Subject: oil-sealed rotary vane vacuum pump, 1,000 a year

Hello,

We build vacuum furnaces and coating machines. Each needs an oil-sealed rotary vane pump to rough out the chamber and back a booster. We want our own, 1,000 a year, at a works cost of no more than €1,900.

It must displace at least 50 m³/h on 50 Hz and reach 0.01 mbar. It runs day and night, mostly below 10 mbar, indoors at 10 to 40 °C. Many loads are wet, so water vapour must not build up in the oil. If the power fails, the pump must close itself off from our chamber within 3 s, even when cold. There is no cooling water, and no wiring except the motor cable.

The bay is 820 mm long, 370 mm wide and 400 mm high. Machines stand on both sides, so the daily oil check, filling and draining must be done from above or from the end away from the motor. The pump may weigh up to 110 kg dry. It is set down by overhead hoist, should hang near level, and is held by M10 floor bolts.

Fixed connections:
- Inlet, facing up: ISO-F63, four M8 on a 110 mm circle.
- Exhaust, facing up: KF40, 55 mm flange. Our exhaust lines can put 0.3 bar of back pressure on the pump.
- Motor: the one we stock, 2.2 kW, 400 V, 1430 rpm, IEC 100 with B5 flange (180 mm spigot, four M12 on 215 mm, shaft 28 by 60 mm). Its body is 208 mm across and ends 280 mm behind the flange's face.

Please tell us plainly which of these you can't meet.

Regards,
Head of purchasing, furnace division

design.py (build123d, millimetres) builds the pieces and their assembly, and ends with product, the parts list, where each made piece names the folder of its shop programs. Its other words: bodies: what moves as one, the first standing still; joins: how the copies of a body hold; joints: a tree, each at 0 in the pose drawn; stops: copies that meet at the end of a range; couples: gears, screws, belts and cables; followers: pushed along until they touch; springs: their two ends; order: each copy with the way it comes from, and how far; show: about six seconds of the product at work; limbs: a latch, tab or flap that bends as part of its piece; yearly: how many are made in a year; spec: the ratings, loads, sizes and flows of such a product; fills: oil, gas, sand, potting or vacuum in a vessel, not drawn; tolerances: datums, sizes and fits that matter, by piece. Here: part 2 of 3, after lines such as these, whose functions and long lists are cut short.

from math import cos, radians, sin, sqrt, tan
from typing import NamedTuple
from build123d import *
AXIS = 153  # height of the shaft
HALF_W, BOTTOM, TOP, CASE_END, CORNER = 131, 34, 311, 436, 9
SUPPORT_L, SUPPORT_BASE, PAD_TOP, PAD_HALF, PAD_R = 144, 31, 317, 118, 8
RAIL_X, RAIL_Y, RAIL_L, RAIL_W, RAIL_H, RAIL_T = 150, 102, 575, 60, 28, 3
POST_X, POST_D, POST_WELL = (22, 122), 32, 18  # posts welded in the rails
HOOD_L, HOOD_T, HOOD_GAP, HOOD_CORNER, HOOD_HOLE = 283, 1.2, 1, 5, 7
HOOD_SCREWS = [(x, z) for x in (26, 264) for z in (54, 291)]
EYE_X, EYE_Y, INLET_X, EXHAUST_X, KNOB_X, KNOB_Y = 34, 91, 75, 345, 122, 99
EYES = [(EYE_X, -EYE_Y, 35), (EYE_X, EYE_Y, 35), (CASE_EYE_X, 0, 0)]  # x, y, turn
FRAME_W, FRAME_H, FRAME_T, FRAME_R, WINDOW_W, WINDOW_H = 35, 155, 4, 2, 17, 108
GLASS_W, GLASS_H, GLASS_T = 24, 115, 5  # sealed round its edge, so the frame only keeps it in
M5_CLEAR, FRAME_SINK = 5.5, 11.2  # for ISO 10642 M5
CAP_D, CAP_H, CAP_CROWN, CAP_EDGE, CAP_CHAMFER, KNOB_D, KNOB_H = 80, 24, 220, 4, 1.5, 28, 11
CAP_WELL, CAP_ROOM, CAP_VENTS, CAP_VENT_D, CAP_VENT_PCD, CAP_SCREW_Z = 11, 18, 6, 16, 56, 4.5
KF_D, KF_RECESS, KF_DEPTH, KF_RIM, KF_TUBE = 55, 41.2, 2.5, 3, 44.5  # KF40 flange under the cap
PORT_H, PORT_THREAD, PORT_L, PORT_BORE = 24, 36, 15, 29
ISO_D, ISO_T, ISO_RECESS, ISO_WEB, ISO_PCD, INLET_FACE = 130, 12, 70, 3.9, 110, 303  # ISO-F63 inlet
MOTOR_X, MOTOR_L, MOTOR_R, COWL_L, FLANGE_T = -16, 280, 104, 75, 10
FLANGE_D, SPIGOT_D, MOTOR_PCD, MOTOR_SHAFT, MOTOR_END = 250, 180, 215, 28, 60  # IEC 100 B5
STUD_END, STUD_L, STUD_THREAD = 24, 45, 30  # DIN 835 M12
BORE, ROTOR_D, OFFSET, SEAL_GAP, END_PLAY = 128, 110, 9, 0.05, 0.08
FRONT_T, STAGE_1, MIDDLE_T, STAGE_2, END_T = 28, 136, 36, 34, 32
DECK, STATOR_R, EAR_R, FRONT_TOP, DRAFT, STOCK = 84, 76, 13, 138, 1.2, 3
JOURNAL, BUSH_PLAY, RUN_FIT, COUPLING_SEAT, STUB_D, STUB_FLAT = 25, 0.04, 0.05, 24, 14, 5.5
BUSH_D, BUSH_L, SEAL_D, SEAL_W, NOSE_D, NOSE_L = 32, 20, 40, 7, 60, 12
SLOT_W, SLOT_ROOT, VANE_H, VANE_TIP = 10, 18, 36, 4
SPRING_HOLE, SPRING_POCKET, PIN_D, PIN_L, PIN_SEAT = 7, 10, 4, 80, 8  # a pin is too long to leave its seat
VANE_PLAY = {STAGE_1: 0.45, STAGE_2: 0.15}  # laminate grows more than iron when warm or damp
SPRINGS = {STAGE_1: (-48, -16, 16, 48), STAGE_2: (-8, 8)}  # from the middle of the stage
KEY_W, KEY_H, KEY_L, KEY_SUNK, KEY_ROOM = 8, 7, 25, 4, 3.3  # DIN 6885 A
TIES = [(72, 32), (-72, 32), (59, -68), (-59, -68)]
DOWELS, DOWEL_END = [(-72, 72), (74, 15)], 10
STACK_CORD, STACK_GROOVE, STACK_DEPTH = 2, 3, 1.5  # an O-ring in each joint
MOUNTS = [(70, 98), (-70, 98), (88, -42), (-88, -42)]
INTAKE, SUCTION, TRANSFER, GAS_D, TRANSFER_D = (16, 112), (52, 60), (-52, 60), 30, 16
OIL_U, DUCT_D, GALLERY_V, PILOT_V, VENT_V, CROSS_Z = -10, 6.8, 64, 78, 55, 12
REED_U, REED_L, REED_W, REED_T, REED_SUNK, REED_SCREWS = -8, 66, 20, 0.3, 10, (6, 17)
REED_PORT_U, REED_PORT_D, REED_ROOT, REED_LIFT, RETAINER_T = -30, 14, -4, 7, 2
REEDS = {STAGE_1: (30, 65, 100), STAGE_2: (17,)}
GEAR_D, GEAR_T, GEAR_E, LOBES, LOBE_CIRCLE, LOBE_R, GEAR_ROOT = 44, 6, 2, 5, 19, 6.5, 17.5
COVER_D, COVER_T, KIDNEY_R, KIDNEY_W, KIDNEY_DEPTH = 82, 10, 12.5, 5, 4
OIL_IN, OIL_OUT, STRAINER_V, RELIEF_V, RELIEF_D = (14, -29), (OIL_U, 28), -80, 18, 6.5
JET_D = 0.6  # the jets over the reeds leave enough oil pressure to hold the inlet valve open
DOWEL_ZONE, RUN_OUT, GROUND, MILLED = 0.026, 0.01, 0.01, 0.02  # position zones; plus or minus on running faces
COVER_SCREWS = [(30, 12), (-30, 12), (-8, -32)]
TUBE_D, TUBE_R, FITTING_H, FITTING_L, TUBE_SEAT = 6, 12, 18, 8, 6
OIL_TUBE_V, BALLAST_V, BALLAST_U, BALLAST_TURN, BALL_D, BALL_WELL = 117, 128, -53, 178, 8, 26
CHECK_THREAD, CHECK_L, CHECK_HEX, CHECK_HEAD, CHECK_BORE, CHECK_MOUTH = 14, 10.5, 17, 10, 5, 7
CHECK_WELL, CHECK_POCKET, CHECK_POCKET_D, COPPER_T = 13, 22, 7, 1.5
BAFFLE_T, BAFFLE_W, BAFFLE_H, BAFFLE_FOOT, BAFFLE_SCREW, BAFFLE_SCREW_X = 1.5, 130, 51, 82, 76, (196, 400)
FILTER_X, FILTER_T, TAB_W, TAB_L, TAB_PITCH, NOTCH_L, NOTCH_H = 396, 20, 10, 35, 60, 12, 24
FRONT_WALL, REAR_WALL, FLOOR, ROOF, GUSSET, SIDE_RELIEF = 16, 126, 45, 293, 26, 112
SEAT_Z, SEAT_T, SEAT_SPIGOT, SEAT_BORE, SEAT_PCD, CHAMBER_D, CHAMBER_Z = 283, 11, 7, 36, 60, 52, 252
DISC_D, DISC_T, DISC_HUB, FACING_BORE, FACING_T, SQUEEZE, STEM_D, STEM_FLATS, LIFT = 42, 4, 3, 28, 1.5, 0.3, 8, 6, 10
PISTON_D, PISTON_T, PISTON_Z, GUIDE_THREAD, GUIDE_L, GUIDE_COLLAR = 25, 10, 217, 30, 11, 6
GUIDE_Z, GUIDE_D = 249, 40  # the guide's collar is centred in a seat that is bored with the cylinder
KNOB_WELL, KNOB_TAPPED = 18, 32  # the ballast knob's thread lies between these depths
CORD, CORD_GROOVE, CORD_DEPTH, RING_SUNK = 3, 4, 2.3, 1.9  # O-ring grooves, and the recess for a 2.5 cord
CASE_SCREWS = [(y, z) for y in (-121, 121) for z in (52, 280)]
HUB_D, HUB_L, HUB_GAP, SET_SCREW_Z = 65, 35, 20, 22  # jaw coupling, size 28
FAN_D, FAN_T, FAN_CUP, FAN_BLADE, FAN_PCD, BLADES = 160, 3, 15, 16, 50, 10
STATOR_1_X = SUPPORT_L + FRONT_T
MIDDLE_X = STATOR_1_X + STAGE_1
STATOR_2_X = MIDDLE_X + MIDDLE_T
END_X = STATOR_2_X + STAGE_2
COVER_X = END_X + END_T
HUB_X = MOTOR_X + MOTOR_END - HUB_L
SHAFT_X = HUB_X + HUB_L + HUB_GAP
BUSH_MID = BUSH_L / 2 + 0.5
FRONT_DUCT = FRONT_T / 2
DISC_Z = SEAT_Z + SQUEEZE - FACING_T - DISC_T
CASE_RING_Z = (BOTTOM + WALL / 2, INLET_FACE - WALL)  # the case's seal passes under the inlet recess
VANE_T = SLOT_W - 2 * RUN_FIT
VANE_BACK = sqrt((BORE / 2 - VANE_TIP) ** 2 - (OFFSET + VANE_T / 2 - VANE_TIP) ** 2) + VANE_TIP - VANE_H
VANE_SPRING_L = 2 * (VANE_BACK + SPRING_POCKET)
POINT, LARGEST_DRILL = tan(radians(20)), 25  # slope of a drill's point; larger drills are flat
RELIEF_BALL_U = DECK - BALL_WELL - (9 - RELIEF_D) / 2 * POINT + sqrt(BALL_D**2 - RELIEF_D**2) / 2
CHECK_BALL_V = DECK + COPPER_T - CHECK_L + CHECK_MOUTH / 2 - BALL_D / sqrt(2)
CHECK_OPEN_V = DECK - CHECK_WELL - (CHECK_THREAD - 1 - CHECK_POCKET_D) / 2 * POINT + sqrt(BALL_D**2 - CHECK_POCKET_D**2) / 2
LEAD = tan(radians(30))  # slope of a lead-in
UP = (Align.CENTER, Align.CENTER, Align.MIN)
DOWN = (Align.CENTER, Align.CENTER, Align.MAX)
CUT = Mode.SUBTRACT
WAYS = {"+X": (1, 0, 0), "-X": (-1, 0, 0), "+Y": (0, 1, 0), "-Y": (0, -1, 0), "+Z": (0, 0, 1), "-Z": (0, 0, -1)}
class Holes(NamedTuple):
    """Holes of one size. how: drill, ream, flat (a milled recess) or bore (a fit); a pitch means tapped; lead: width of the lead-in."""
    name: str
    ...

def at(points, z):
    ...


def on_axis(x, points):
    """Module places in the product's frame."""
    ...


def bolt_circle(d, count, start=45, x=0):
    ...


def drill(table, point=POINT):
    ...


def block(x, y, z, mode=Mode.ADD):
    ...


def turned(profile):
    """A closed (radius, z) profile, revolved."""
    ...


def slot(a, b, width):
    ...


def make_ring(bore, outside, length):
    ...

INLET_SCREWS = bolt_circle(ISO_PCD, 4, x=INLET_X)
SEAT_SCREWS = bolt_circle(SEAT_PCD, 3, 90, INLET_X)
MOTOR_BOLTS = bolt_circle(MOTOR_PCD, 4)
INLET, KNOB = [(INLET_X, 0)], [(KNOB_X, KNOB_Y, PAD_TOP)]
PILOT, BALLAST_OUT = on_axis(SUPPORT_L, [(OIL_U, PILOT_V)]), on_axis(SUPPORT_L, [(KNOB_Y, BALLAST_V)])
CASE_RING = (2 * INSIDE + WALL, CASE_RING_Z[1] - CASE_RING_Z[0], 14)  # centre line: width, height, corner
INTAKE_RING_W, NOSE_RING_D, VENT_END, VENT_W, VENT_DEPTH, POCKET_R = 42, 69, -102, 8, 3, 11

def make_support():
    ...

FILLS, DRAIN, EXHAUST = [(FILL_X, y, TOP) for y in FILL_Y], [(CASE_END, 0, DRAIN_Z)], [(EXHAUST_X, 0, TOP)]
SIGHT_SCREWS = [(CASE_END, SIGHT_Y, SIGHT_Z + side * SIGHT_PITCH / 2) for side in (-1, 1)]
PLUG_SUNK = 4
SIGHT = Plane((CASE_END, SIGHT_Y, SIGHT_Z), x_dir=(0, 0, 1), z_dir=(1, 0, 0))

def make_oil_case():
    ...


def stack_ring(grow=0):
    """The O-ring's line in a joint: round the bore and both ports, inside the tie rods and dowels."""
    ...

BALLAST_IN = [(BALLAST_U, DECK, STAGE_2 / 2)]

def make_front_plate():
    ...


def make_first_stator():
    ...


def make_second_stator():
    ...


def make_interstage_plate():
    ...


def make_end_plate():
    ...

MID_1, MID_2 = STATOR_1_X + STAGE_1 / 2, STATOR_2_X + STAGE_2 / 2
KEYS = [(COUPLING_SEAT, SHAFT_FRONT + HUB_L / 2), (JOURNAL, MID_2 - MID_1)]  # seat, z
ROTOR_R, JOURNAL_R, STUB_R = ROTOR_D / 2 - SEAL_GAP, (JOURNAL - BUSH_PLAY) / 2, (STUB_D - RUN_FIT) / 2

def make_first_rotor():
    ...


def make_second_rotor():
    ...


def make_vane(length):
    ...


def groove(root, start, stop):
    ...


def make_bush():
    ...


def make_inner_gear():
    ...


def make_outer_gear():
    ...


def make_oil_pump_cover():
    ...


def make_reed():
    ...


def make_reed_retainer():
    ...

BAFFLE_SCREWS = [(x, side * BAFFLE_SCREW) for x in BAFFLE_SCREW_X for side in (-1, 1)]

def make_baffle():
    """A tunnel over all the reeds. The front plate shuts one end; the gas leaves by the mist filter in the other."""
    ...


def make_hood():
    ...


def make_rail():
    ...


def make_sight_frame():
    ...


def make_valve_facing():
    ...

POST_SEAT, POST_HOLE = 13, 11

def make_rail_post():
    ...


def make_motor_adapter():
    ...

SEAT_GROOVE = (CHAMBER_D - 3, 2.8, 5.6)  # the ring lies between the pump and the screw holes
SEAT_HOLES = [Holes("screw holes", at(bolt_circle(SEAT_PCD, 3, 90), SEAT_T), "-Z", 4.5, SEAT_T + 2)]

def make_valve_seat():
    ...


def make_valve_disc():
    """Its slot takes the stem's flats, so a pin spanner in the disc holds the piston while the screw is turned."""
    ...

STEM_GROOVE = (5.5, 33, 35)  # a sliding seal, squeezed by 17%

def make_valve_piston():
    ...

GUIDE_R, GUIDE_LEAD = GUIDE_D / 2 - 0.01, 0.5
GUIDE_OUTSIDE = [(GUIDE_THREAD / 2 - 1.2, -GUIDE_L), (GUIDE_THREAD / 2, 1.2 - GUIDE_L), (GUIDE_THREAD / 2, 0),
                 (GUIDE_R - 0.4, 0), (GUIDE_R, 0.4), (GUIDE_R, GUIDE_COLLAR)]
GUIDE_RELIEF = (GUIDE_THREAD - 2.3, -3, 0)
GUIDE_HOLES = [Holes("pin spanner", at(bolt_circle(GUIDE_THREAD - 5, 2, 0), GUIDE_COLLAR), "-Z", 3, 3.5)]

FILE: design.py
def make_valve_guide():
    with BuildPart() as guide:
        add(turned([(STEM_D / 2, GUIDE_LEAD / LEAD - GUIDE_L), (STEM_D / 2 + GUIDE_LEAD, -GUIDE_L), *GUIDE_OUTSIDE, (STEM_D / 2, GUIDE_COLLAR)]))
        groove(*GUIDE_RELIEF)
        drill(GUIDE_HOLES)
    return guide.part


KNOB_L, KNOB_NECK = 27, 14
KNOB_OUTSIDE = [(3.8, -KNOB_L), (5, 1.2 - KNOB_L), (5, -KNOB_NECK), (6.95, -KNOB_NECK), (6.95, 0),
                (KNOB_D / 2, 0), (KNOB_D / 2, KNOB_H - 1), (KNOB_D / 2 - 1, KNOB_H)]
KNOB_GROOVES = [(7.7, -KNOB_NECK - 3, -KNOB_NECK), (11, -11.8, -9), (11, -5, 0), (25, 3, 5)]  # relief, ring, air, grip
KNOB_AIR = Holes("air way", [(0, 0, -KNOB_L)], "+Z", 4, KNOB_L - 1)
KNOB_HOLES = [Holes("metering hole", [(5.5, 0, -2.5)], "-X", 2, 5.5)]


def make_ballast_knob():
    with BuildPart() as knob:
        add(turned([(0, -KNOB_L), *KNOB_OUTSIDE, (0, KNOB_H)]))
        for sizes in KNOB_GROOVES:
            groove(*sizes)
        drill([KNOB_AIR, *KNOB_HOLES])
    return knob.part


CHECK_SHANK = [(CHECK_THREAD / 2 - 0.8, -CHECK_L), (CHECK_THREAD / 2, 0.8 - CHECK_L), (CHECK_THREAD / 2, 0)]
CHECK_RELIEF = (CHECK_THREAD - 1.6, -2, 0)
CHECK_INLET = Holes("tube fitting", [(0, 0, CHECK_HEAD)], "-Z", 10, 12, pitch=1, thread=10)


def make_check_seat():
    """The ballast ball shuts on the cone in its lower end."""
    with BuildPart() as seat:
        with BuildSketch():
            RegularPolygon(CHECK_HEX / 2, 6, major_radius=False)
        extrude(amount=CHECK_HEAD)
        add(turned([(0, CHECK_MOUTH / 2 - CHECK_L), (CHECK_MOUTH / 2, -CHECK_L), *CHECK_SHANK, (0, 0)]))
        groove(*CHECK_RELIEF)
        Hole(CHECK_BORE / 2)
        drill([CHECK_INLET])
    return seat.part


KF_BACK = PORT_H - KF_RIM - (KF_D - KF_TUBE) / 2 * tan(radians(15))
PORT_SHANK = [(PORT_THREAD / 2 - 1.2, -PORT_L), (PORT_THREAD / 2, 1.2 - PORT_L), (PORT_THREAD / 2, 0), (29, 0)]
PORT_NECK = [(29, 4), (26, 7), (26, 9), (KF_TUBE / 2, 13), (KF_TUBE / 2, KF_BACK), (KF_D / 2, PORT_H - KF_RIM), (KF_D / 2, PORT_H)]
PORT_INSIDE = [(KF_RECESS / 2, PORT_H), (KF_RECESS / 2, PORT_H - KF_DEPTH), (PORT_BORE / 2, PORT_H - KF_DEPTH), (PORT_BORE / 2, -PORT_L)]
PORT_HOLES = [Holes("hook spanner", [(0, side * KF_TUBE / 2, 16)], way, 4, 4.5) for side, way in ((1, "-Y"), (-1, "+Y"))]
PORT_RELIEF = (PORT_THREAD - 2.3, -3, 0)


def make_exhaust_port():
    with BuildPart() as port:
        add(turned(PORT_SHANK + PORT_NECK + PORT_INSIDE))
        groove(*PORT_RELIEF)
        drill(PORT_HOLES)
    return port.part


CAP_BORE, CAP_LEDGE = KF_D + 0.3, KF_D - 3  # it bears outside the flange's sealing track
CAP_INSIDE = [(CAP_BORE / 2, 0), (CAP_BORE / 2, CAP_WELL), (CAP_LEDGE / 2, CAP_WELL), (CAP_LEDGE / 2, CAP_ROOM)]
CAP_HOLES = [Holes("vents", at(bolt_circle(CAP_VENT_PCD, CAP_VENTS, 30), 0), "+Z", CAP_VENT_D, CAP_ROOM, "flat")]
CAP_SCREWS = [Holes("set screw", [(side * CAP_D / 2, 0, CAP_SCREW_Z)], way, 4, 17, pitch=0.7, thread=15) for side, way in ((1, "-X"), (-1, "+X"))]


def make_exhaust_cap():
    """A hood: the gas passes over the flange and down the vents. Two set screws hold it under the flange's rim."""
    with BuildPart() as cap:
        with BuildSketch(Plane.XZ) as section:
            Polygon(*reversed(CAP_INSIDE), (CAP_D / 2, 0), (CAP_D / 2, CAP_H + 1), (0, CAP_H + 1), (0, CAP_ROOM), align=None)
            with Locations((0, CAP_H - CAP_CROWN)):
                Circle(CAP_CROWN, mode=Mode.INTERSECT)
            fillet(section.vertices().sort_by_distance((CAP_D / 2, CAP_H))[0], CAP_EDGE)
            chamfer(section.vertices().sort_by_distance((CAP_D / 2, 0))[0], CAP_CHAMFER)
        revolve(axis=Axis.Z)
        drill(CAP_HOLES + CAP_SCREWS)
    return cap.part


# ---- Fan and tubes
def make_fan():
    """A cup that is screwed to the coupling hub, with a disc whose radial blades run before the adapter's eye."""
    cup, t = HUB_D / 2 + 0.3, FAN_T
    with BuildPart() as fan:
        add(turned([(19, -t), (cup + t, -t), (cup + t + 0.3, FAN_CUP), (FAN_D / 2, FAN_CUP), (FAN_D / 2, FAN_CUP + t),
                    (cup + 0.3, FAN_CUP + t), (cup, 0), (19, 0)]))
        with BuildSketch(Plane((0, 0, FAN_CUP), z_dir=(0, 0, -1))):
            with PolarLocations(FAN_D / 2 - 19, BLADES, 180 / BLADES):
                Rectangle(36, 2.4)
        extrude(amount=FAN_BLADE, taper=1)
        with Locations(*bolt_circle(FAN_PCD, 3, 30)):
            Hole(M5_CLEAR / 2)
    return fan.part


TUBE_FOOT = AXIS + DECK + TUBE_SEAT
OIL_TUBE = [(STATOR_1_X + TUBE_SEAT, OIL_U, AXIS + OIL_TUBE_V), (END_X + BUSH_MID, OIL_U, AXIS + OIL_TUBE_V), (END_X + BUSH_MID, OIL_U, TUBE_FOOT)]
BALLAST_TUBE = at([(SUPPORT_L + TUBE_SEAT, KNOB_Y), (BALLAST_TURN, KNOB_Y), (BALLAST_TURN, BALLAST_U), (MID_2, BALLAST_U)], AXIS + BALLAST_V)
BALLAST_TUBE += [(MID_2, BALLAST_U, TUBE_FOOT + COPPER_T + CHECK_HEAD)]
TUBE_WALL = 1


def make_tube(corners, holes=()):
    with BuildPart() as tube:
        with BuildLine() as path:
            FilletPolyline(*corners, radius=TUBE_R)
        with BuildSketch(Plane(corners[0], z_dir=(1, 0, 0))):
            Circle(TUBE_D / 2)
            Circle(TUBE_D / 2 - TUBE_WALL, mode=CUT)
        sweep(path=path.wire())
        drill(holes)
    return tube.part


# ---- Bought parts
BOX_Z, BOX_W = -132, 92  # terminal box: its middle behind the flange, and its width
PLATE, PLATE_L, PLATE_W = Rot(0, 0, 132) * Pos(MOTOR_R, 0, -120) * Rot(0, 90, 0), 128, 28  # rating plate


def make_motor_housing():
    back, shell = COWL_L - MOTOR_L, MOTOR_R - 20
    with BuildPart() as motor:
        with BuildSketch(Plane.XY.offset(-42)):
            Circle(shell)
            with PolarLocations(shell + 7, 44):
                Rectangle(18, 3.5)
        extrude(amount=back + 42)
        add(turned([(0, 4), (SPIGOT_D / 2, 4), (SPIGOT_D / 2, 0), (FLANGE_D / 2, 0), (FLANGE_D / 2, -FLANGE_T),
                    (shell, -FLANGE_T), (shell, -30), (shell + 8, -32), (shell + 8, -42), (0, -42)]))
        with Locations(*MOTOR_BOLTS):
            Cylinder(7.5, 2 * FLANGE_T, mode=CUT)
        with Locations(PLATE):
            Box(PLATE_L + 4, PLATE_W + 4, 24, align=DOWN)
        block((-135, -70), (-24, 56), (BOX_Z - 32, BOX_Z + 22))
        with Locations((0, 0, -44)), PolarLocations(shell + 8, 2, 156):  # pads for feet
            Box(22, 22, 50, align=DOWN)
        with BuildSketch(Plane.XY.offset(BOX_Z)):  # the box, and the slanted rim of its lid
            Polygon((-188, -28), (-132, -28), (-132, 64), (-146, 64), align=None)
        extrude(amount=BOX_W / 2 - 4, both=True)
        rim = Plane((-167, 19, BOX_Z), x_dir=(0, 0, 1), z_dir=(-cos(radians(24)), sin(radians(24)), 0))
        with BuildSketch(rim):
            RectangleRounded(BOX_W, 114, 8)
        extrude(amount=3, both=True)
        with BuildPart() as lid:
            block((-191, -150), (-22, 64), (BOX_Z - 33, BOX_Z + 33))
            fillet(lid.edges(), 6)
        with Locations(rim), GridLocations(BOX_W - 14, 98, 2, 2):
            Cylinder(4, 6, align=UP)
        with Locations(Plane((-163, -27, BOX_Z), z_dir=(0, -1, 0))):  # cable gland
            Cylinder(14, 30, align=UP)
        with BuildSketch(Plane((-163, -36, BOX_Z), z_dir=(0, -1, 0))):
            RegularPolygon(18, 6)
        extrude(amount=18)
        Hole(MOTOR_SHAFT / 2 + 0.1)
    return motor.part


def make_motor_cowl():
    with BuildPart() as cowl:
        Cylinder(MOTOR_R, COWL_L, align=UP)
        fillet(cowl.edges().sort_by(Axis.Z)[0], 14)
        with Locations((0, 0, 3)):
            Cylinder(MOTOR_R - 8, COWL_L, align=UP, mode=CUT)
        with BuildSketch():  # air grille
            for r in range(78, 20, -12):
                Circle(r)
                Circle(r - 7, mode=CUT)
            with PolarLocations(0, 3):
                Rectangle(2 * MOTOR_R, 8, mode=CUT)
        extrude(amount=4, mode=CUT)
    return cowl.part


def make_motor_shaft():
    with BuildPart() as shaft:
        with Locations((0, 0, MOTOR_END)):
            Cylinder(MOTOR_SHAFT / 2, MOTOR_END + MOTOR_L - 20, align=DOWN)
        block((-KEY_W / 2, KEY_W / 2), (0, MOTOR_SHAFT / 2 + KEY_H - KEY_SUNK), (5, MOTOR_END - 5))
        with Locations((0, 0, 40 - MOTOR_L)), PolarLocations(42, 7):
            Box(60, 3, 30)
    return shaft.part


def jaws(count, start, inner, play):
    with BuildSketch() as sectors:
        half = HUB_D * tan(radians(11.25 - play))
        with PolarLocations(0, count, start):
            Polygon((0, 0), (HUB_D, -half), (HUB_D, half), align=None)
        Circle(HUB_D / 2, mode=Mode.INTERSECT)
        Circle(inner, mode=CUT)
    return sectors.sketch


def make_hub(bore, start):
    with BuildPart() as hub:
        add(make_ring(bore, HUB_D, HUB_L))
        extrude(Pos(0, 0, HUB_L) * jaws(4, start, 21.5, 0.05), amount=HUB_GAP - 2.5)
        block((-KEY_W / 2, KEY_W / 2), (0, bore / 2 + KEY_ROOM), (0, HUB_L), CUT)
        drill([Holes("set screw", [(HUB_D / 2, 0, SET_SCREW_Z)], "-X", 6, 24),
               Holes("fan screws", at(bolt_circle(FAN_PCD, 3, 30), 0), "+Z", 5, 12)], 0)
    return hub.part


def make_spider():
    with BuildPart() as spider:
        extrude(jaws(8, 22.5, 15, 0), amount=HUB_GAP)
        add(make_ring(30, 42, HUB_GAP))
    return spider.part


def make_screw(d, length, kind="cap"):
    """ISO 4762 cap, ISO 7045 pan, ISO 10642 countersunk or ISO 4026 set screw."""
    head, key = {4: (7, 3), 5: (8.5, 4), 6: (10, 5), 8: (13, 6), 10: (16, 8)}[d]
    with BuildPart() as screw:
        Cylinder(d / 2, length, align=DOWN)
        if kind == "cap":
            Cylinder(head / 2, d, align=UP)
            chamfer(screw.edges().sort_by(Axis.Z)[-1], d / 12)
        if kind == "countersunk":
            Cone(d / 2, 1.12 * d, 0.62 * d, align=DOWN)
        if kind == "pan":
            Cylinder(d, 4.6, align=UP)
            fillet(screw.edges().sort_by(Axis.Z)[-1], 2.6)
            with Locations((0, 0, 4.6)), PolarLocations(0, 2, 0, 180):
                Box(d + 0.5, 1.2, 5, mode=CUT)
        else:
            with BuildSketch(Plane.XY.offset(d if kind == "cap" else 0)):
                RegularPolygon((key if kind == "cap" else round(d / 2 + 0.1)) / 2, 6, major_radius=False)
            extrude(amount=-length if kind == "hollow" else -0.45 * d, mode=CUT)
    return screw.part


def make_vented_screw(d, length):
    with BuildPart() as screw:
        add(make_screw(d, length))
        Hole(d / 8)
    return screw.part


def make_nut(d, flats, height):
    with BuildPart() as nut:
        with BuildSketch():
            RegularPolygon(flats / 2, 6, major_radius=False)
            Circle(d / 2, mode=CUT)
        extrude(amount=height)
    return nut.part


def make_pin(d, length, align=UP):
    with BuildPart() as pin:
        Cylinder(d / 2, length, align=align)
        chamfer(pin.edges().filter_by(GeomType.CIRCLE), d / 10)
    return pin.part


def make_obround(length, width, height):
    with BuildPart() as piece:
        with BuildSketch():
            SlotOverall(length, width)
        extrude(amount=height)
    return piece.part


def make_plug():
    with BuildPart() as plug:
        add(turned([(0, -12), (7, -12), (8, -11), (8, 0), (10.5, 0), (10.5, 2.5), (10, 3), (0, 3)]))
        with BuildSketch(Plane.XY.offset(3)):
            RegularPolygon(4, 6, major_radius=False)
        extrude(amount=-7.5, mode=CUT)
    return plug.part


def make_eye_bolt():
    with BuildPart() as eye:
        add(turned([(0, -17), (4, -17), (5, -16), (5, 0), (12.5, 0), (12.5, 3.6), (3, 8), (0, 8)]))
        with Locations(Location((0, 0, 23), (90, 0, 0))):
            Torus(17.5, 4.5)
    return eye.part


def make_fitting():
    with BuildPart() as fitting:
        for z, height in (0, 5), (8, FITTING_H - 8):
            with BuildSketch(Plane.XY.offset(z)):
                RegularPolygon(6.5, 6, major_radius=False)
            extrude(amount=height)
        Cylinder(5, 2 * FITTING_L)
        with Locations((0, 0, FITTING_H)):
            CounterBoreHole(2, TUBE_D / 2, FITTING_H - TUBE_SEAT)
    return fitting.part


def make_mesh(d, height, count):
    with BuildPart() as mesh:
        with BuildSketch():
            Circle(d / 2)
            with GridLocations(6, 6, count, count):
                Rectangle(5, 5, mode=CUT)
        extrude(amount=height)
    return mesh.part


def make_mist_filter():
    with BuildPart() as pad:
        with BuildSketch():
            RectangleRounded(BAFFLE_W, BAFFLE_H - BAFFLE_T, BAFFLE_T)
            with GridLocations(8, 8, 16, 6):
                Rectangle(7, 7, mode=CUT)
        extrude(amount=FILTER_T)
    return pad.part


def make_inlet_screen():
    with BuildPart() as screen:
        add(make_mesh(ISO_RECESS - 1, 1, 6))
        drill(SEAT_HOLES)
    return screen.part


def make_inlet_blank():
    with BuildPart() as blank:
        Cylinder(ISO_D / 2, ISO_T, align=UP)
        chamfer(blank.edges().sort_by(Axis.Z)[-1], 0.5)
        Cylinder(ISO_RECESS / 2, 4.5, align=UP, mode=CUT)
        with Locations(*bolt_circle(ISO_PCD, 4)):
            Hole(9 / 2)
    return blank.part


def make_centring_ring():
    with BuildPart() as ring:
        Cylinder(ISO_RECESS / 2 - 0.05, 8)
        Cylinder(75.6 / 2, ISO_WEB)
        Hole(67 / 2)
    return ring.part


def make_centring_seal():
    with BuildPart() as seal:
        with BuildSketch(Plane.XZ):
            with Locations(((75.6 + 6.3) / 2, 0)):
                RectangleRounded(6.3, ISO_WEB, 0.4 * ISO_WEB)  # a 5.33 cord, drawn squeezed by 27%
        revolve(axis=Axis.Z)
    return seal.part


def make_strainer():
    with BuildPart() as strainer:
        add(turned([(3, -8), (5, -8), (5, 0), (8, 0), (8, 7), (15, 7), (15, 20), (14, 20), (14, 9), (3, 9)]))
        add(make_mesh(30, 1, 3).moved(Pos(0, 0, 20)))
    return strainer.part


def make_shaft_seal():
    r, outside = JOURNAL_R, SEAL_D / 2
    return turned([(outside, 0), (outside, SEAL_W), (outside - 2, SEAL_W), (outside - 2, 2), (r + 2.5, 2),
                   (r + 2.5, 6.5), (r + 1.5, 6.5), (r - 0.2, 5), (r + 1.5, 2), (r + 1.5, 0)])


def make_o_ring(bore, cord):
    with BuildPart() as ring:
        Torus((bore + cord) / 2, cord / 2)
    return ring.part


def make_laid_ring(outline, cord=CORD):
    """An O-ring as it lies in a groove that isn't round."""
    path = outline.wire()
    with BuildPart() as ring:
        with BuildSketch(Plane(path @ 0, z_dir=path % 0)):
            Circle(cord / 2)
        sweep(path=path)
    return ring.part


def facing(way, point, lift=0):
    """A place whose z points that way, lifted along it."""
    return Location(Plane(point, x_dir=(0, 1, 0) if "X" in way else (1, 0, 0), z_dir=WAYS[way])) * Pos(0, 0, lift)


def each(piece, way, points, lift=0):
    return [facing(way, p, lift) * piece for p in points]


def axial(x, u=0, v=0):
    return facing("+X", (x, u, AXIS + v))


# Coil springs: wire, outside, active coils, free length, fitted length
COILS = {"Vane spring": (0.8, 6.4, 40, 88, VANE_SPRING_L),
         "Valve spring": (1.5, 22, 4, 45, DISC_Z - GUIDE_Z - GUIDE_COLLAR),
         "Relief spring": (0.6, 7, 6, 18, DECK - 10 - RELIEF_BALL_U - sqrt(BALL_D**2 - 5.8**2) / 2),
         "Check spring": (0.5, 6.6, 6, 9.5, CHECK_BALL_V - sqrt(BALL_D**2 - 5.6**2) / 2 - DECK + CHECK_POCKET + 0.2 * POINT)}


def make_spring(name):
    wire, outside, _, _, fitted = COILS[name]
    return make_ring(outside - 2 * wire, outside, fitted)


STAGES = [(MID_1, STAGE_1), (MID_2, STAGE_2)]
SPRING_X = [x + z for x, length in STAGES for z in SPRINGS[length]]
REED_X = [x - length / 2 + z for x, length in STAGES for z in REEDS[length]]
REED_PLACES = [Location((x, 0, AXIS + DECK - REED_SUNK), (0, 0, 90)) for x in REED_X]
# The jets keep every reed under oil, and let the inlet valve shut when the pump stops
OIL_JETS = [Holes("oil jets", [(x, OIL_U, AXIS + OIL_TUBE_V - TUBE_D / 2) for x in REED_X], "+Z", JET_D, 2 * TUBE_WALL)]
PLUGS = [facing("+Z", p, -PLUG_SUNK) for p in FILLS] + [facing("+X", DRAIN[0], -PLUG_SUNK), facing("+Y", (MIDDLE_X + CROSS_Z, DECK, AXIS + SUCTION[1]), -2)]
RELIEF_AT = facing("-Y", (END_X + BUSH_MID, 0, AXIS + RELIEF_V))
RELIEF_FOOT, CHECK_FOOT = (END_X + BUSH_MID, 10 - DECK, AXIS + RELIEF_V), (MID_2, BALLAST_U, AXIS + DECK - CHECK_POCKET - 0.2 * POINT)
FITTINGS = [facing(way, p, -TUBE_SEAT) for tube in (OIL_TUBE, BALLAST_TUBE) for way, p in (("+X", tube[0]), ("+Z", tube[-1]))]
VALVE, CHECK = Pos(INLET_X, 0, 0), Pos(MID_2, BALLAST_U, AXIS + DECK)
CAP = Location((EXHAUST_X, 0, TOP + PORT_H - CAP_WELL), (0, 0, 30))
FAN_SCREWS = on_axis(HUB_X - FAN_T, bolt_circle(FAN_PCD, 3, 30))
ROD_L, ROD_SUNK = 265, 15

if __name__ == "__main__":
    long_vane, short_vane, guide_pin = make_vane(STAGE_1), make_vane(STAGE_2), make_pin(PIN_D, PIN_L)
    hood_screw, hub_screw = make_screw(6, 12, "pan"), make_screw(6, 16, "set")
    sides = [Rot(0, turn, 0) * Pos(VANE_BACK, 0, 0) for turn in (0, 180)]
    assembly = Compound(children=[
        Location() * make_support(),  # Support-1
        Location() * make_oil_case(),  # Oil case-1
        Location() * make_hood(),  # Hood-1
        *each(make_rail(), "+Z", [(RAIL_X, y, 0) for y in (-RAIL_Y, RAIL_Y)]),  # Rail
        *each(make_rail_post(), "+Z", [(x, y, RAIL_T) for y in (-RAIL_Y, RAIL_Y) for x in POST_X]),  # Rail post
        *each(make_screw(10, 30), "-Z", [(x, y, RAIL_T + POST_SEAT) for y in (-RAIL_Y, RAIL_Y) for x in POST_X]),  # Rail screw
        *each(hood_screw, "-Y", [(x, -HALF_W, z) for x, z in HOOD_SCREWS], HOOD_T),  # Hood screw
        *each(hood_screw, "+Y", [(x, HALF_W, z) for x, z in HOOD_SCREWS], HOOD_T),  # Hood screw
        *[Location((x, y, PAD_TOP), (0, 0, turn)) * make_eye_bolt() for x, y, turn in EYES],  # Eye bolt
        axial(0) * make_motor_adapter(),  # Motor adapter-1
        axial(MOTOR_X) * make_motor_housing(),  # Motor-1
        axial(MOTOR_X - MOTOR_L) * make_motor_cowl(),  # Motor cowl-1
        axial(MOTOR_X) * PLATE * Box(PLATE_L, PLATE_W, 1, align=UP),  # Motor plate-1
        axial(MOTOR_X) * make_motor_shaft(),  # Motor shaft-1
        *each(make_ring(13, 24, 2.5), "-X", on_axis(MOTOR_X - FLANGE_T, MOTOR_BOLTS)),  # Motor washer
        *each(make_pin(12, STUD_END + STUD_L), "+X", on_axis(-STUD_L, MOTOR_BOLTS)),  # Motor stud
        *each(make_nut(12, 18, 10.8), "-X", on_axis(MOTOR_X - FLANGE_T, MOTOR_BOLTS), 2.5),  # Motor nut
        axial(HUB_X) * make_hub(MOTOR_SHAFT, 0),  # Motor hub-1
        axial(HUB_X + HUB_L) * make_spider(),  # Coupling spider-1
        axial(SHAFT_X + HUB_L) * Rot(0, 180, 0) * make_hub(COUPLING_SEAT, 45),  # Pump hub-1
        facing("+Y", (HUB_X + SET_SCREW_Z, MOTOR_SHAFT / 2, AXIS), 16) * hub_screw,  # Hub screw-1
        facing("-Y", (SHAFT_X + HUB_L - SET_SCREW_Z, -COUPLING_SEAT / 2, AXIS), 16) * hub_screw,  # Hub screw-2
        axial(HUB_X) * make_fan(),  # Fan-1
        *each(make_ring(5.3, 15, 1), "-X", FAN_SCREWS),  # Fan washer
        *each(make_screw(5, 12), "-X", FAN_SCREWS, 1),  # Fan screw
        axial(SUPPORT_L) * make_front_plate(),  # Front plate-1
        axial(STATOR_1_X) * make_first_stator(),  # First stator-1
        axial(MIDDLE_X) * make_interstage_plate(),  # Interstage plate-1
        axial(STATOR_2_X) * make_second_stator(),  # Second stator-1
        axial(END_X) * make_end_plate(),  # End plate-1
        *each(make_pin(8, 2 * DOWEL_END), "+X", on_axis(STATOR_1_X - DOWEL_END, DOWELS)),  # Dowel
        *each(make_pin(8, END_X - MIDDLE_X + 2 * DOWEL_END), "+X", on_axis(MIDDLE_X - DOWEL_END, DOWELS)),  # Long dowel
        *[axial(x - STACK_DEPTH / 2) * make_laid_ring(stack_ring(), STACK_CORD) for x in (STATOR_1_X, MIDDLE_X, STATOR_2_X, END_X)],  # Stack O-ring
        *each(make_pin(10, ROD_L, DOWN), "+X", on_axis(STATOR_1_X - ROD_SUNK + ROD_L, TIES)),  # Tie rod
        *each(make_ring(10.5, 20, 2), "+X", on_axis(COVER_X, TIES)),  # Tie washer
        *each(make_nut(10, 16, 8.4), "+X", on_axis(COVER_X, TIES), 2),  # Tie nut
        *each(make_screw(10, 45), "+X", on_axis(STATOR_1_X, MOUNTS)),  # Module screw
        *[axial(x - BUSH_L / 2) * make_bush() for x in (STATOR_1_X - BUSH_MID, STATOR_2_X - BUSH_MID, END_X + BUSH_MID)],  # Bush
        *[axial(SUPPORT_L - NOSE_L + k * SEAL_W) * make_shaft_seal() for k in (1, 0)],  # Shaft seal
        axial(MID_1) * make_first_rotor(),  # First rotor-1
        axial(MID_2) * make_second_rotor(),  # Second rotor-1
        *each(make_obround(KEY_L, KEY_W, KEY_H), "+Z", [(MID_1 + z, 0, AXIS + seat / 2 - KEY_SUNK) for seat, z in KEYS]),  # Key
        *[axial(MID_1) * side * long_vane for side in sides],  # Long vane
        *[axial(MID_2) * side * short_vane for side in sides],  # Short vane
        *each(make_spring("Vane spring"), "+Y", [(x, -VANE_SPRING_L / 2, AXIS) for x in SPRING_X]),  # Vane spring
        *[facing("+Y" if k % 2 else "-Y", (x, 0, AXIS), -VANE_SPRING_L / 2 - PIN_SEAT) * guide_pin for k, x in enumerate(SPRING_X)],  # Guide pin
        axial(COVER_X - GEAR_T + END_PLAY / 2) * make_inner_gear(),  # Inner gear-1
        axial(COVER_X - GEAR_T + END_PLAY / 2, 0, -GEAR_E) * make_outer_gear(),  # Outer gear-1
        axial(COVER_X) * make_oil_pump_cover(),  # Oil pump cover-1
        *each(make_screw(5, 16), "+X", on_axis(COVER_X + COVER_T - 4, COVER_SCREWS)),  # Cover screw
        facing("-Z", (END_X + END_T / 2, OIL_IN[0], AXIS + STRAINER_V)) * make_strainer(),  # Oil strainer-1
        RELIEF_AT * Pos(0, 0, RELIEF_BALL_U) * Sphere(BALL_D / 2),  # Valve ball-1
        facing("+Y", RELIEF_FOOT) * make_spring("Relief spring"),  # Relief spring-1
        RELIEF_AT * Pos(0, 0, DECK - 2) * make_screw(10, 8, "hollow"),  # Relief screw-1
        Pos(MID_2, BALLAST_U, AXIS + CHECK_BALL_V) * Sphere(BALL_D / 2),  # Valve ball-2
        Pos(CHECK_FOOT) * make_spring("Check spring"),  # Check spring-1
        CHECK * make_ring(14.2, 18, COPPER_T),  # Check ring-1
        CHECK * Pos(0, 0, COPPER_T) * make_check_seat(),  # Check seat-1
        *each(make_screw(8, 8, "set"), "+Z", [(SUPPORT_L + FRONT_DUCT, OIL_U, AXIS + FRONT_TOP), (STATOR_2_X - BUSH_MID, OIL_U, AXIS + DECK)]),  # Duct plug
        *[place * make_fitting() for place in FITTINGS],  # Tube fitting
        Location() * make_tube(OIL_TUBE, OIL_JETS),  # Oil tube-1
        Location() * make_tube(BALLAST_TUBE),  # Ballast tube-1
        *[place * make_reed() for place in REED_PLACES],  # Reed
        *[place * Pos(0, 0, REED_T) * make_reed_retainer() for place in REED_PLACES],  # Reed retainer
        *[place * Pos(u, 0, REED_T + RETAINER_T) * make_screw(4, 10) for place in REED_PLACES for u in REED_SCREWS],  # Reed screw
        Pos(0, 0, AXIS + DECK) * make_baffle(),  # Baffle-1
        *each(make_screw(5, 10), "+Z", at(BAFFLE_SCREWS, AXIS + DECK), BAFFLE_T),  # Baffle screw
        axial(FILTER_X, 0, DECK + (BAFFLE_H - BAFFLE_T) / 2) * make_mist_filter(),  # Mist filter-1
        axial(SUPPORT_L - CORD_DEPTH / 2) * make_o_ring(NOSE_RING_D - CORD, CORD),  # Module O-ring-1
        axial(SUPPORT_L - CORD_DEPTH / 2) * make_laid_ring(slot(INTAKE, SUCTION, INTAKE_RING_W)),  # Intake O-ring-1
        facing("+X", (SUPPORT_L - CORD_DEPTH / 2, 0, sum(CASE_RING_Z) / 2)) * make_laid_ring(RectangleRounded(*CASE_RING)),  # Case O-ring-1
        facing("+X", PILOT[0], -0.75) * make_o_ring(9, 2),  # Pilot O-ring-1
        *each(make_screw(8, 35), "-X", [(REAR_WALL, y, z) for y, z in CASE_SCREWS]),  # Case screw
        VALVE * Pos(0, 0, PISTON_Z) * make_valve_piston(),  # Valve piston-1
        VALVE * Pos(0, 0, PISTON_Z + sum(STEM_GROOVE[1:]) / 2) * make_o_ring(5.5, 1.5),  # Stem O-ring-1
        VALVE * Pos(0, 0, GUIDE_Z - RING_SUNK / 2) * make_o_ring(31, 2.5),  # Guide O-ring-1
        VALVE * Pos(0, 0, GUIDE_Z) * make_valve_guide(),  # Valve guide-1
        VALVE * Pos(0, 0, GUIDE_Z + GUIDE_COLLAR) * make_spring("Valve spring"),  # Valve spring-1
        VALVE * Pos(0, 0, DISC_Z) * make_valve_disc(),  # Valve disc-1
        VALVE * Pos(0, 0, DISC_Z + DISC_T) * make_valve_facing(),  # Valve facing-1
        VALVE * Pos(0, 0, DISC_Z + DISC_T) * make_ring(4.2, 8, 1),  # Disc ring-1
        VALVE * Pos(0, 0, DISC_Z + DISC_T + 1) * make_screw(4, 12),  # Disc screw-1
        VALVE * Pos(0, 0, SEAT_Z) * make_valve_seat(),  # Valve seat-1
        VALVE * Pos(0, 0, SEAT_Z + sum(SEAT_GROOVE[1:]) / 2) * make_o_ring(48.5, 2),  # Seat O-ring-1
        VALVE * Pos(0, 0, SEAT_Z + SEAT_T) * make_inlet_screen(),  # Inlet screen-1
        *each(make_vented_screw(4, 12), "+Z", at(SEAT_SCREWS, SEAT_Z + SEAT_T), 1),  # Seat screw
        VALVE * Pos(0, 0, INLET_FACE + ISO_WEB / 2) * make_centring_ring(),  # Centring ring-1
        VALVE * Pos(0, 0, INLET_FACE + ISO_WEB / 2) * make_centring_seal(),  # Centring seal-1
        VALVE * Pos(0, 0, INLET_FACE + ISO_WEB) * make_inlet_blank(),  # Inlet blank-1
        *each(make_ring(8.4, 16, 1.6), "+Z", at(INLET_SCREWS, INLET_FACE + ISO_WEB + ISO_T)),  # Inlet washer
        *each(make_screw(8, 30), "+Z", at(INLET_SCREWS, INLET_FACE + ISO_WEB + ISO_T), 1.6),  # Inlet screw
        Pos(KNOB[0]) * make_ballast_knob(),  # Ballast knob-1
        Pos(KNOB[0]) * Pos(0, 0, -RING_SUNK / 2) * make_o_ring(16, 2.5),  # Ballast O-ring-1
        Pos(KNOB[0]) * Pos(0, 0, sum(KNOB_GROOVES[1][1:]) / 2) * make_o_ring(10.5, 2),  # Friction O-ring-1
        Pos(EXHAUST[0]) * make_exhaust_port(),  # Exhaust port-1
        Pos(EXHAUST[0]) * Pos(0, 0, -RING_SUNK / 2) * make_o_ring(37, 2.5),  # Port O-ring-1
        CAP * make_exhaust_cap(),  # Exhaust cap-1
        *[CAP * facing(way, (0, 0, CAP_SCREW_Z), KF_TUBE / 2 + 16) * make_screw(4, 16, "set") for way in ("+X", "-X")],  # Cap screw
        *[place * make_ring(16.2, 20, COPPER_T) for place in PLUGS],  # Plug ring
        *[place * Pos(0, 0, COPPER_T) * make_plug() for place in PLUGS],  # Plug
        Location(SIGHT.offset(-CORD / 2 - 0.4)) * make_laid_ring(SlotOverall(GLASS_H + CORD_DEPTH, GLASS_W + CORD_DEPTH)),  # Sight O-ring-1
        Location(SIGHT.offset(-GLASS_T)) * make_obround(GLASS_H, GLASS_W, GLASS_T),  # Sight glass-1
        Location(SIGHT) * make_sight_frame(),  # Sight frame-1
        *each(make_screw(5, 10, "countersunk"), "+X", SIGHT_SCREWS, FRAME_T),  # Sight screw
    ])


def made(name, material, finish, **more):
    return {name: {"folder": name.lower().replace(" ", "_"), "material": material, "finish": finish, **more}}


def unit(bought, material, finish, grams, *threads):
    return {"bought": bought, "material": material, "finish": finish, "grams": grams, "threads": list(threads)}


def thread(male, d, pitch, start, stop, x=0, y=0):
    return {"male": male, "d": d, "pitch": pitch, "from": [x, y, start], "to": [x, y, stop]}


def o_ring(size):
    return {"bought": size, "material": "rubber FKM", "finish": "black rubber"}


def copies(name, *numbers):
    return [f"{name}-{n}" for n in numbers]


def first(name, count):
    return copies(name, *range(1, count + 1))


def put(what, way="+Z", travel=60):
    return {"put": [what] if isinstance(what, str) else what, "from": WAYS[way], "travel": travel}


def group(name, base, *steps):
    return {"group": name, "steps": [{"put": [base]}, *steps]}


def joint(name, kind, moves, point, way, on="frame", **more):
    return {"name": name, "type": kind, "on": on, "moves": moves, "at": point, "axis": WAYS[way], **more}


def fit_vanes(name, springs):
    steps = [put(copies("Vane spring", *springs), "+Y", 110)]
    for k, (way, back) in enumerate([("+Y", "-Y"), ("-Y", "+Y")]):
        steps += [group(f"{name} {k + 1}", f"{name}-{k + 1}", put(copies("Guide pin", *springs[k::2]), back)), put(f"@{name} {k + 1}", way, 110)]
    return steps


def placed(band, *faces):
    return [{"at": point, "place": band} for point in faces]


def dowel_limits(z, size="JS7"):
    return [{"at": point, "size": size, "position": DOWEL_ZONE} for point in at(DOWELS, z)]


def stack_limits(face, seat, features):
    """The dowels set the sealing gap, so their holes are placed from the bore or the bush seat."""
    dowel = features[0]["at"]
    return {"datums": [(0, GALLERY_V, face), (0, -seat, dowel[2]), dowel], "features": features}

def stator_limits(length, dowels):
    wall = OFFSET + BORE / 2
    return stack_limits(0, wall, [*dowels, {"at": (0, -wall, length / 2), "size": "JS6"}, *placed(GROUND, (0, GALLERY_V, length))])


def rotor_limits(length, journal):
    half, r = (length - END_PLAY) / 2, 2 * SLOT_ROOT
    flanks = [(side * r, flank * SLOT_W / 2, 0) for side in (-1, 1) for flank in (-1, 1)]
    return {"datums": [(0, r, -half), (0, -JOURNAL_R, journal)],
            "features": [{"at": (0, ROTOR_R, 0), "size": "js6", "position": RUN_OUT}, *placed(GROUND, (0, r, half)), *placed(MILLED, *flanks)]}


def vane_limits(length):
    near, far = ([(VANE_H / 2, side * VANE_T / 2, 0), (VANE_H / 2, 0, side * (length - VANE_PLAY[length]) / 2)] for side in (-1, 1))
    return {"datums": near, "features": placed(MILLED, *far)}


GREY, FKM = "#5d6764 paint", "rubber FKM"
MOTOR = "IEC induction motor 100L B5, 2.2 kW, 1430 rpm, 230/400 V, side terminal box"  # the installer brings cable, earth and overload relay
COUPLING = "jaw coupling 28, 65 x 90, 160 N m, hubs finished to order: keyed bores 28 and 24, 3 x M5 on 50"
CENTRING = "centering ring ISO63, stainless with FKM O-ring"
HUB_THREADS = [thread(False, 5, 0.8, 0, 12, x, y) for x, y in bolt_circle(FAN_PCD, 3, 30)]
HUB_THREADS += [{"male": False, "d": 6, "pitch": 1, "from": [HUB_D / 2, 0, SET_SCREW_Z], "to": [COUPLING_SEAT / 2, 0, SET_SCREW_Z]}]
SUPPORT_THREADS = [thread(False, GUIDE_THREAD, 1.5, GUIDE_Z, GUIDE_Z - 14, INLET_X), thread(False, 10, 1.5, PAD_TOP - KNOB_WELL, PAD_TOP - KNOB_TAPPED, KNOB_X, KNOB_Y)]
SUPPORT_THREADS += [{"male": False, "d": 12, "pitch": 1.75, "from": a, "to": b} for a, b in zip(on_axis(0, MOTOR_BOLTS), on_axis(STUD_END + 2, MOTOR_BOLTS))]
CHECK_TAPPED = {"male": False, "d": CHECK_THREAD, "pitch": 1, "from": BALLAST_IN[0], "to": (BALLAST_U, DECK - 11, STAGE_2 / 2)}
VANES = [("Long vane-1", "First stator-1", MID_1, "+Y", (1, 3)), ("Long vane-2", "First stator-1", MID_1, "-Y", (2, 4)),
         ("Short vane-1", "Second stator-1", MID_2, "+Y", (5,)), ("Short vane-2", "Second stator-1", MID_2, "-Y", (6,))]
STACK = ["Front plate-1", "First stator-1", "Interstage plate-1", "Second stator-1", "End plate-1"]

product = {
    "name": "Two-stage rotary vane vacuum pump",
    "yearly": 1000,
    "pieces": {
        **made("Support", "aluminium A356", "aluminium", threads=SUPPORT_THREADS),
        **made("Oil case", "aluminium A356", GREY, threads=[thread(False, PORT_THREAD, 1.5, TOP, TOP - 16, EXHAUST_X)]),
        **made("Hood", "steel DC01", GREY),
        **made("Rail", "mild steel S235", GREY),
        **made("Rail post", "mild steel S235", GREY),
        **made("Motor adapter", "cast iron", GREY),
        **made("Fan", "PA6-GF30", "black plastic"),
        **made("Front plate", "cast iron", "cast iron", threads=[thread(False, 10, 1.5, FRONT_T, FRONT_T - 18, *tie) for tie in TIES]),
        **made("First stator", "cast iron", "cast iron"),
        **made("Interstage plate", "cast iron", "cast iron"),
        **made("Second stator", "cast iron", "cast iron", threads=[CHECK_TAPPED]),
        **made("End plate", "cast iron", "cast iron"),
        **made("Bush", "bronze CuSn12", "bronze"),
        **made("First rotor", "steel C45", "steel"),
        **made("Second rotor", "steel C45", "steel"),
        **made("Long vane", "phenolic laminate", "brown plastic"),
        **made("Short vane", "phenolic laminate", "brown plastic"),
        **made("Inner gear", "sintered steel", "steel"),
        **made("Outer gear", "sintered steel", "steel"),
        **made("Oil pump cover", "cast iron", "cast iron"),
        **made("Oil tube", "copper", "copper"),
        **made("Ballast tube", "copper", "copper"),
        **made("Reed", "spring steel", "steel"),
        **made("Reed retainer", "steel DC01", "steel"),
        **made("Baffle", "steel DC01", "steel"),
        **made("Valve piston", "stainless steel 303", "stainless"),
        **made("Valve guide", "bronze CuSn12", "bronze", threads=[thread(True, GUIDE_THREAD, 1.5, -3, -GUIDE_L)]),
        **made("Valve disc", "aluminium 6061-T6", "aluminium"),
        **made("Valve facing", FKM, "black rubber"),
        **made("Valve seat", "aluminium 6061-T6", "aluminium"),
        **made("Ballast knob", "stainless steel 303", "stainless", threads=[thread(True, 10, 1.5, -KNOB_NECK - 3, -KNOB_L)]),
        **made("Check seat", "stainless steel 303", "stainless", threads=[thread(True, CHECK_THREAD, 1, -2, -CHECK_L)]),
        **made("Exhaust port", "stainless steel 303", "stainless", threads=[thread(True, PORT_THREAD, 1.5, -3, -PORT_L)]),
        **made("Exhaust cap", "stainless steel 303", "stainless"),
        **made("Sight frame", "aluminium 5052-H32", "aluminium"),
        **made("Vane spring", "spring steel", "steel"),
        **made("Valve spring", "stainless steel 304", "stainless"),
        **made("Relief spring", "spring steel", "steel"),
        **made("Check spring", "stainless steel 304", "stainless"),
        "Motor": unit(MOTOR, "aluminium", "#454d49 paint", 18480),
        "Motor cowl": unit(MOTOR, "mild steel", GREY, 630),
        "Motor plate": unit(MOTOR, "aluminium", "aluminium", 10),
        "Motor shaft": unit(MOTOR, "steel C45", "steel", 1890),
        "Motor hub": unit(COUPLING, "steel", "steel", 800, *HUB_THREADS),
        "Pump hub": unit(COUPLING, "steel", "steel", 846, *HUB_THREADS),
        "Coupling spider": unit(COUPLING, "polyurethane rubber", "red", 32),
        "Eye bolt": unit("eye bolt DIN580 M10, 230 kg, stainless A2", "stainless steel 304", "stainless", 93, thread(True, 10, 1.5, -17, 0)),
        "Inlet blank": unit("ISO blank flange ISO-F63, stainless", "stainless steel 304", "stainless", 1069),
        "Centring ring": unit(CENTRING, "stainless steel 304", "stainless", 40),
        "Centring seal": unit(CENTRING, FKM, "black rubber", 10),
        "Inlet screen": unit("wire screen 69 with rim, mesh 0.8", "stainless steel 304", "stainless", 15),
        "Mist filter": unit("knitted wire demister pad 132 x 52 x 20", "stainless steel 304", "stainless", 30),
        "Oil strainer": unit("gauze suction strainer 30, M10x1", "stainless steel 304", "stainless", 35, thread(True, 10, 1, 0, -8)),
        "Tube fitting": unit("compression fitting, 6 mm tube, M10x1 taper", "brass", "brass", 18, thread(True, 10, 1, 0, -FITTING_L)),
        "Relief screw": unit("hollow lock screw M10x1 x 8", "steel", "steel", 3, thread(True, 10, 1, 0, -8)),
        "Plug": unit("screw plug DIN908 M16x1.5, steel, hexagon socket 8", "mild steel S235", "zinc steel", 22, thread(True, 16, 1.5, 0, -12)),
        "Plug ring": unit("flat sealing ring DIN 7603 16 x 20 x 1.5, copper, for M16", "copper, annealed", "copper", 1.4),
        "Check ring": unit("flat sealing ring DIN 7603 14 x 18 x 1.5, copper, for M14", "copper, annealed", "copper", 1.3),
        "Disc ring": unit("flat sealing ring DIN 7603 4 x 8 x 1, copper, for M4", "copper, annealed", "copper", 0.3),
        "Motor stud": unit("stud DIN 835 M12x45, 8.8", "steel", "zinc steel", 55,
                           thread(True, 12, 1.75, 0, STUD_THREAD), thread(True, 12, 1.75, STUD_L, STUD_L + STUD_END)),
        "Seat screw": unit("vented socket screw M4x12, A2", "stainless steel 304", "stainless", 2, thread(True, 4, 0.7, 0, -12)),
        "Fan washer": unit("large or penny washer ISO7093 M5, 15 x 1, zinc steel", "mild steel", "zinc steel", 1.2),
        "Key": unit("parallel key DIN6885 A 8 x 7 x 25, steel C45", "steel C45", "bright steel", 10),
        "Shaft seal": unit("rotary shaft seal 25 x 40 x 7, type A, FKM", FKM, "black rubber", 12),
        "Sight glass": unit("gauge glass 115 x 24 x 5, toughened borosilicate, polished edge", "glass", "clear", 29),
        "Sight O-ring": o_ring("O-ring 81 x 3, FKM"),
        "Module O-ring": o_ring("ORING 66x3"),
        "Intake O-ring": o_ring("O-ring 79 x 3, FKM"),
        "Case O-ring": o_ring("O-ring 297 x 3, FKM"),
        "Stack O-ring": o_ring("O-ring 163 x 2, FKM"),
        "Pilot O-ring": o_ring("ORING 9x2"),
        "Stem O-ring": o_ring("ORING 5.5x1.5"),
        "Guide O-ring": o_ring("ORING 31x2.5"),
        "Seat O-ring": o_ring("ORING 48.5x2"),
        "Ballast O-ring": o_ring("ORING 16x2.5"),
        "Friction O-ring": o_ring("ORING 10.5x2"),
        "Port O-ring": o_ring("ORING 37x2.5"),
        **{name: {"bought": size, "finish": "stainless"} for name, size in {
            "Hood screw": "ISO7045 M6x12", "Inlet screw": "ISO4762 M8x30", "Inlet washer": "ISO7089 M8",
            "Sight screw": "ISO10642 M5x10", "Cap screw": "ISO4026 M4x16", "Disc screw": "ISO4762 M4x12"}.items()},
        **{name: {"bought": size} for name, size in {
            "Rail screw": "ISO4762 M10x30", "Long dowel": "ISO2338 8x90", "Motor washer": "ISO7089 M12", "Hub screw": "ISO4026 M6x16",
            "Fan screw": "ISO4762 M5x12", "Dowel": "ISO2338 8x20", "Tie rod": "ROD M10x265", "Tie washer": "ISO7089 M10",
            "Tie nut": "ISO4032 M10", "Module screw": "ISO4762 M10x45", "Guide pin": "ISO2338 4x80", "Cover screw": "ISO4762 M5x16",
            "Valve ball": "BALL 8", "Duct plug": "ISO4026 M8x8", "Reed screw": "ISO4762 M4x10", "Baffle screw": "ISO4762 M5x10",
            "Case screw": "ISO4762 M8x35", "Motor nut": "ISO4032 M12"}.items()},
    },
    "tolerances": {
        "Front plate": stack_limits(FRONT_T, BUSH_D / 2, dowel_limits(FRONT_T - DOWEL_END / 2, "H7")),
        "First stator": stator_limits(STAGE_1, dowel_limits(DOWEL_END / 2) + dowel_limits(STAGE_1 - DOWEL_END / 2, "H7")),
        "Interstage plate": stack_limits(0, BUSH_D / 2, dowel_limits(MIDDLE_T / 2)),
        "Second stator": stator_limits(STAGE_2, dowel_limits(STAGE_2 / 2)),
        "End plate": stack_limits(0, BUSH_D / 2, dowel_limits(DOWEL_END / 2) + placed(MILLED, (GEAR_ROOT, 0, END_T - GEAR_T))),
        "First rotor": rotor_limits(STAGE_1, -STAGE_1 / 2 - BUSH_MID),
        "Second rotor": rotor_limits(STAGE_2, 0),
        "Long vane": vane_limits(STAGE_1),
        "Short vane": vane_limits(STAGE_2),
    },
    "bodies": {
        "frame": ["Support-1"],
        "rotor": ["First rotor-1", "Second rotor-1", "Motor shaft-1", "Motor hub-1", "Pump hub-1", "Coupling spider-1", "Fan-1",
                  "Inner gear-1", *first("Key", 2), *first("Hub screw", 2), *first("Fan screw", 3), *first("Fan washer", 3), *first("Vane spring", 6)],
        **{vane.lower(): [vane, *copies("Guide pin", *pins)] for vane, _, _, _, pins in VANES},
        "outer gear": ["Outer gear-1"],
        "valve": ["Valve piston-1", "Stem O-ring-1", "Valve disc-1", "Valve facing-1", "Disc ring-1", "Disc screw-1"],
        "knob": ["Ballast knob-1", "Friction O-ring-1"],
        "relief ball": ["Valve ball-1"],
        "check ball": ["Valve ball-2"],
    },
    # Thread locker holds the hub, fan, reed, baffle, cover, disc and relief screws, the valve guide and the exhaust port.
    "joins": [
        *[[f"Rail post-{k + 1}", f"Rail-{k // 2 + 1}", "weld"] for k in range(4)],
        *[[f"Bush-{k + 1}", plate, "press"] for k, plate in enumerate(STACK[::2])],
        *[[pin, plate, "press"] for name, plate in zip(("Dowel", "Long dowel"), STACK) for pin in first(name, 2)],  # m6 pins in H7 holes
        *[[seal, "Front plate-1", "press"] for seal in first("Shaft seal", 2)],
        *[[pin, vane, "press"] for vane, _, _, _, pins in VANES for pin in copies("Guide pin", *pins)],  # a push fit, and captive
        *[[f"Tube fitting-{k + 1}", ["Oil tube-1", "Ballast tube-1"][k // 2], "crimp"] for k in range(4)],  # the nut closes a ferrule
        ["Valve facing-1", "Valve disc-1", "glue"],
    ],
    "joints": [
        joint("shaft", "hinge", "rotor", (MID_1, 0, AXIS), "-X"),
        *[joint(vane.lower(), "slide", vane.lower(), (x, 0, AXIS), way, "rotor", range=[-OFFSET, OFFSET + 1]) for vane, _, x, way, _ in VANES],
        joint("oil pump", "hinge", "outer gear", (COVER_X - GEAR_T / 2, 0, AXIS - GEAR_E), "-X"),
        joint("inlet valve", "slide", "valve", (INLET_X, 0, GUIDE_Z), "-Z", range=[0, LIFT], holds_by="load"),  # 1.3 bar of oil opens it fully
        joint("ballast", "screw", "knob", KNOB[0], "+Z", pitch=1.5, range=[0, 2880], comes_out=True, holds_by=["Friction O-ring-1", "Support-1"]),
        joint("relief valve", "slide", "relief ball", RELIEF_FOOT, "-Y", range=[0, 2], holds_by="load"),  # lifts at 1.7 bar
        joint("check valve", "slide", "check ball", CHECK_FOOT, "-Z", range=[0, CHECK_BALL_V - CHECK_OPEN_V], holds_by="load"),  # lifts at 0.23 bar
    ],
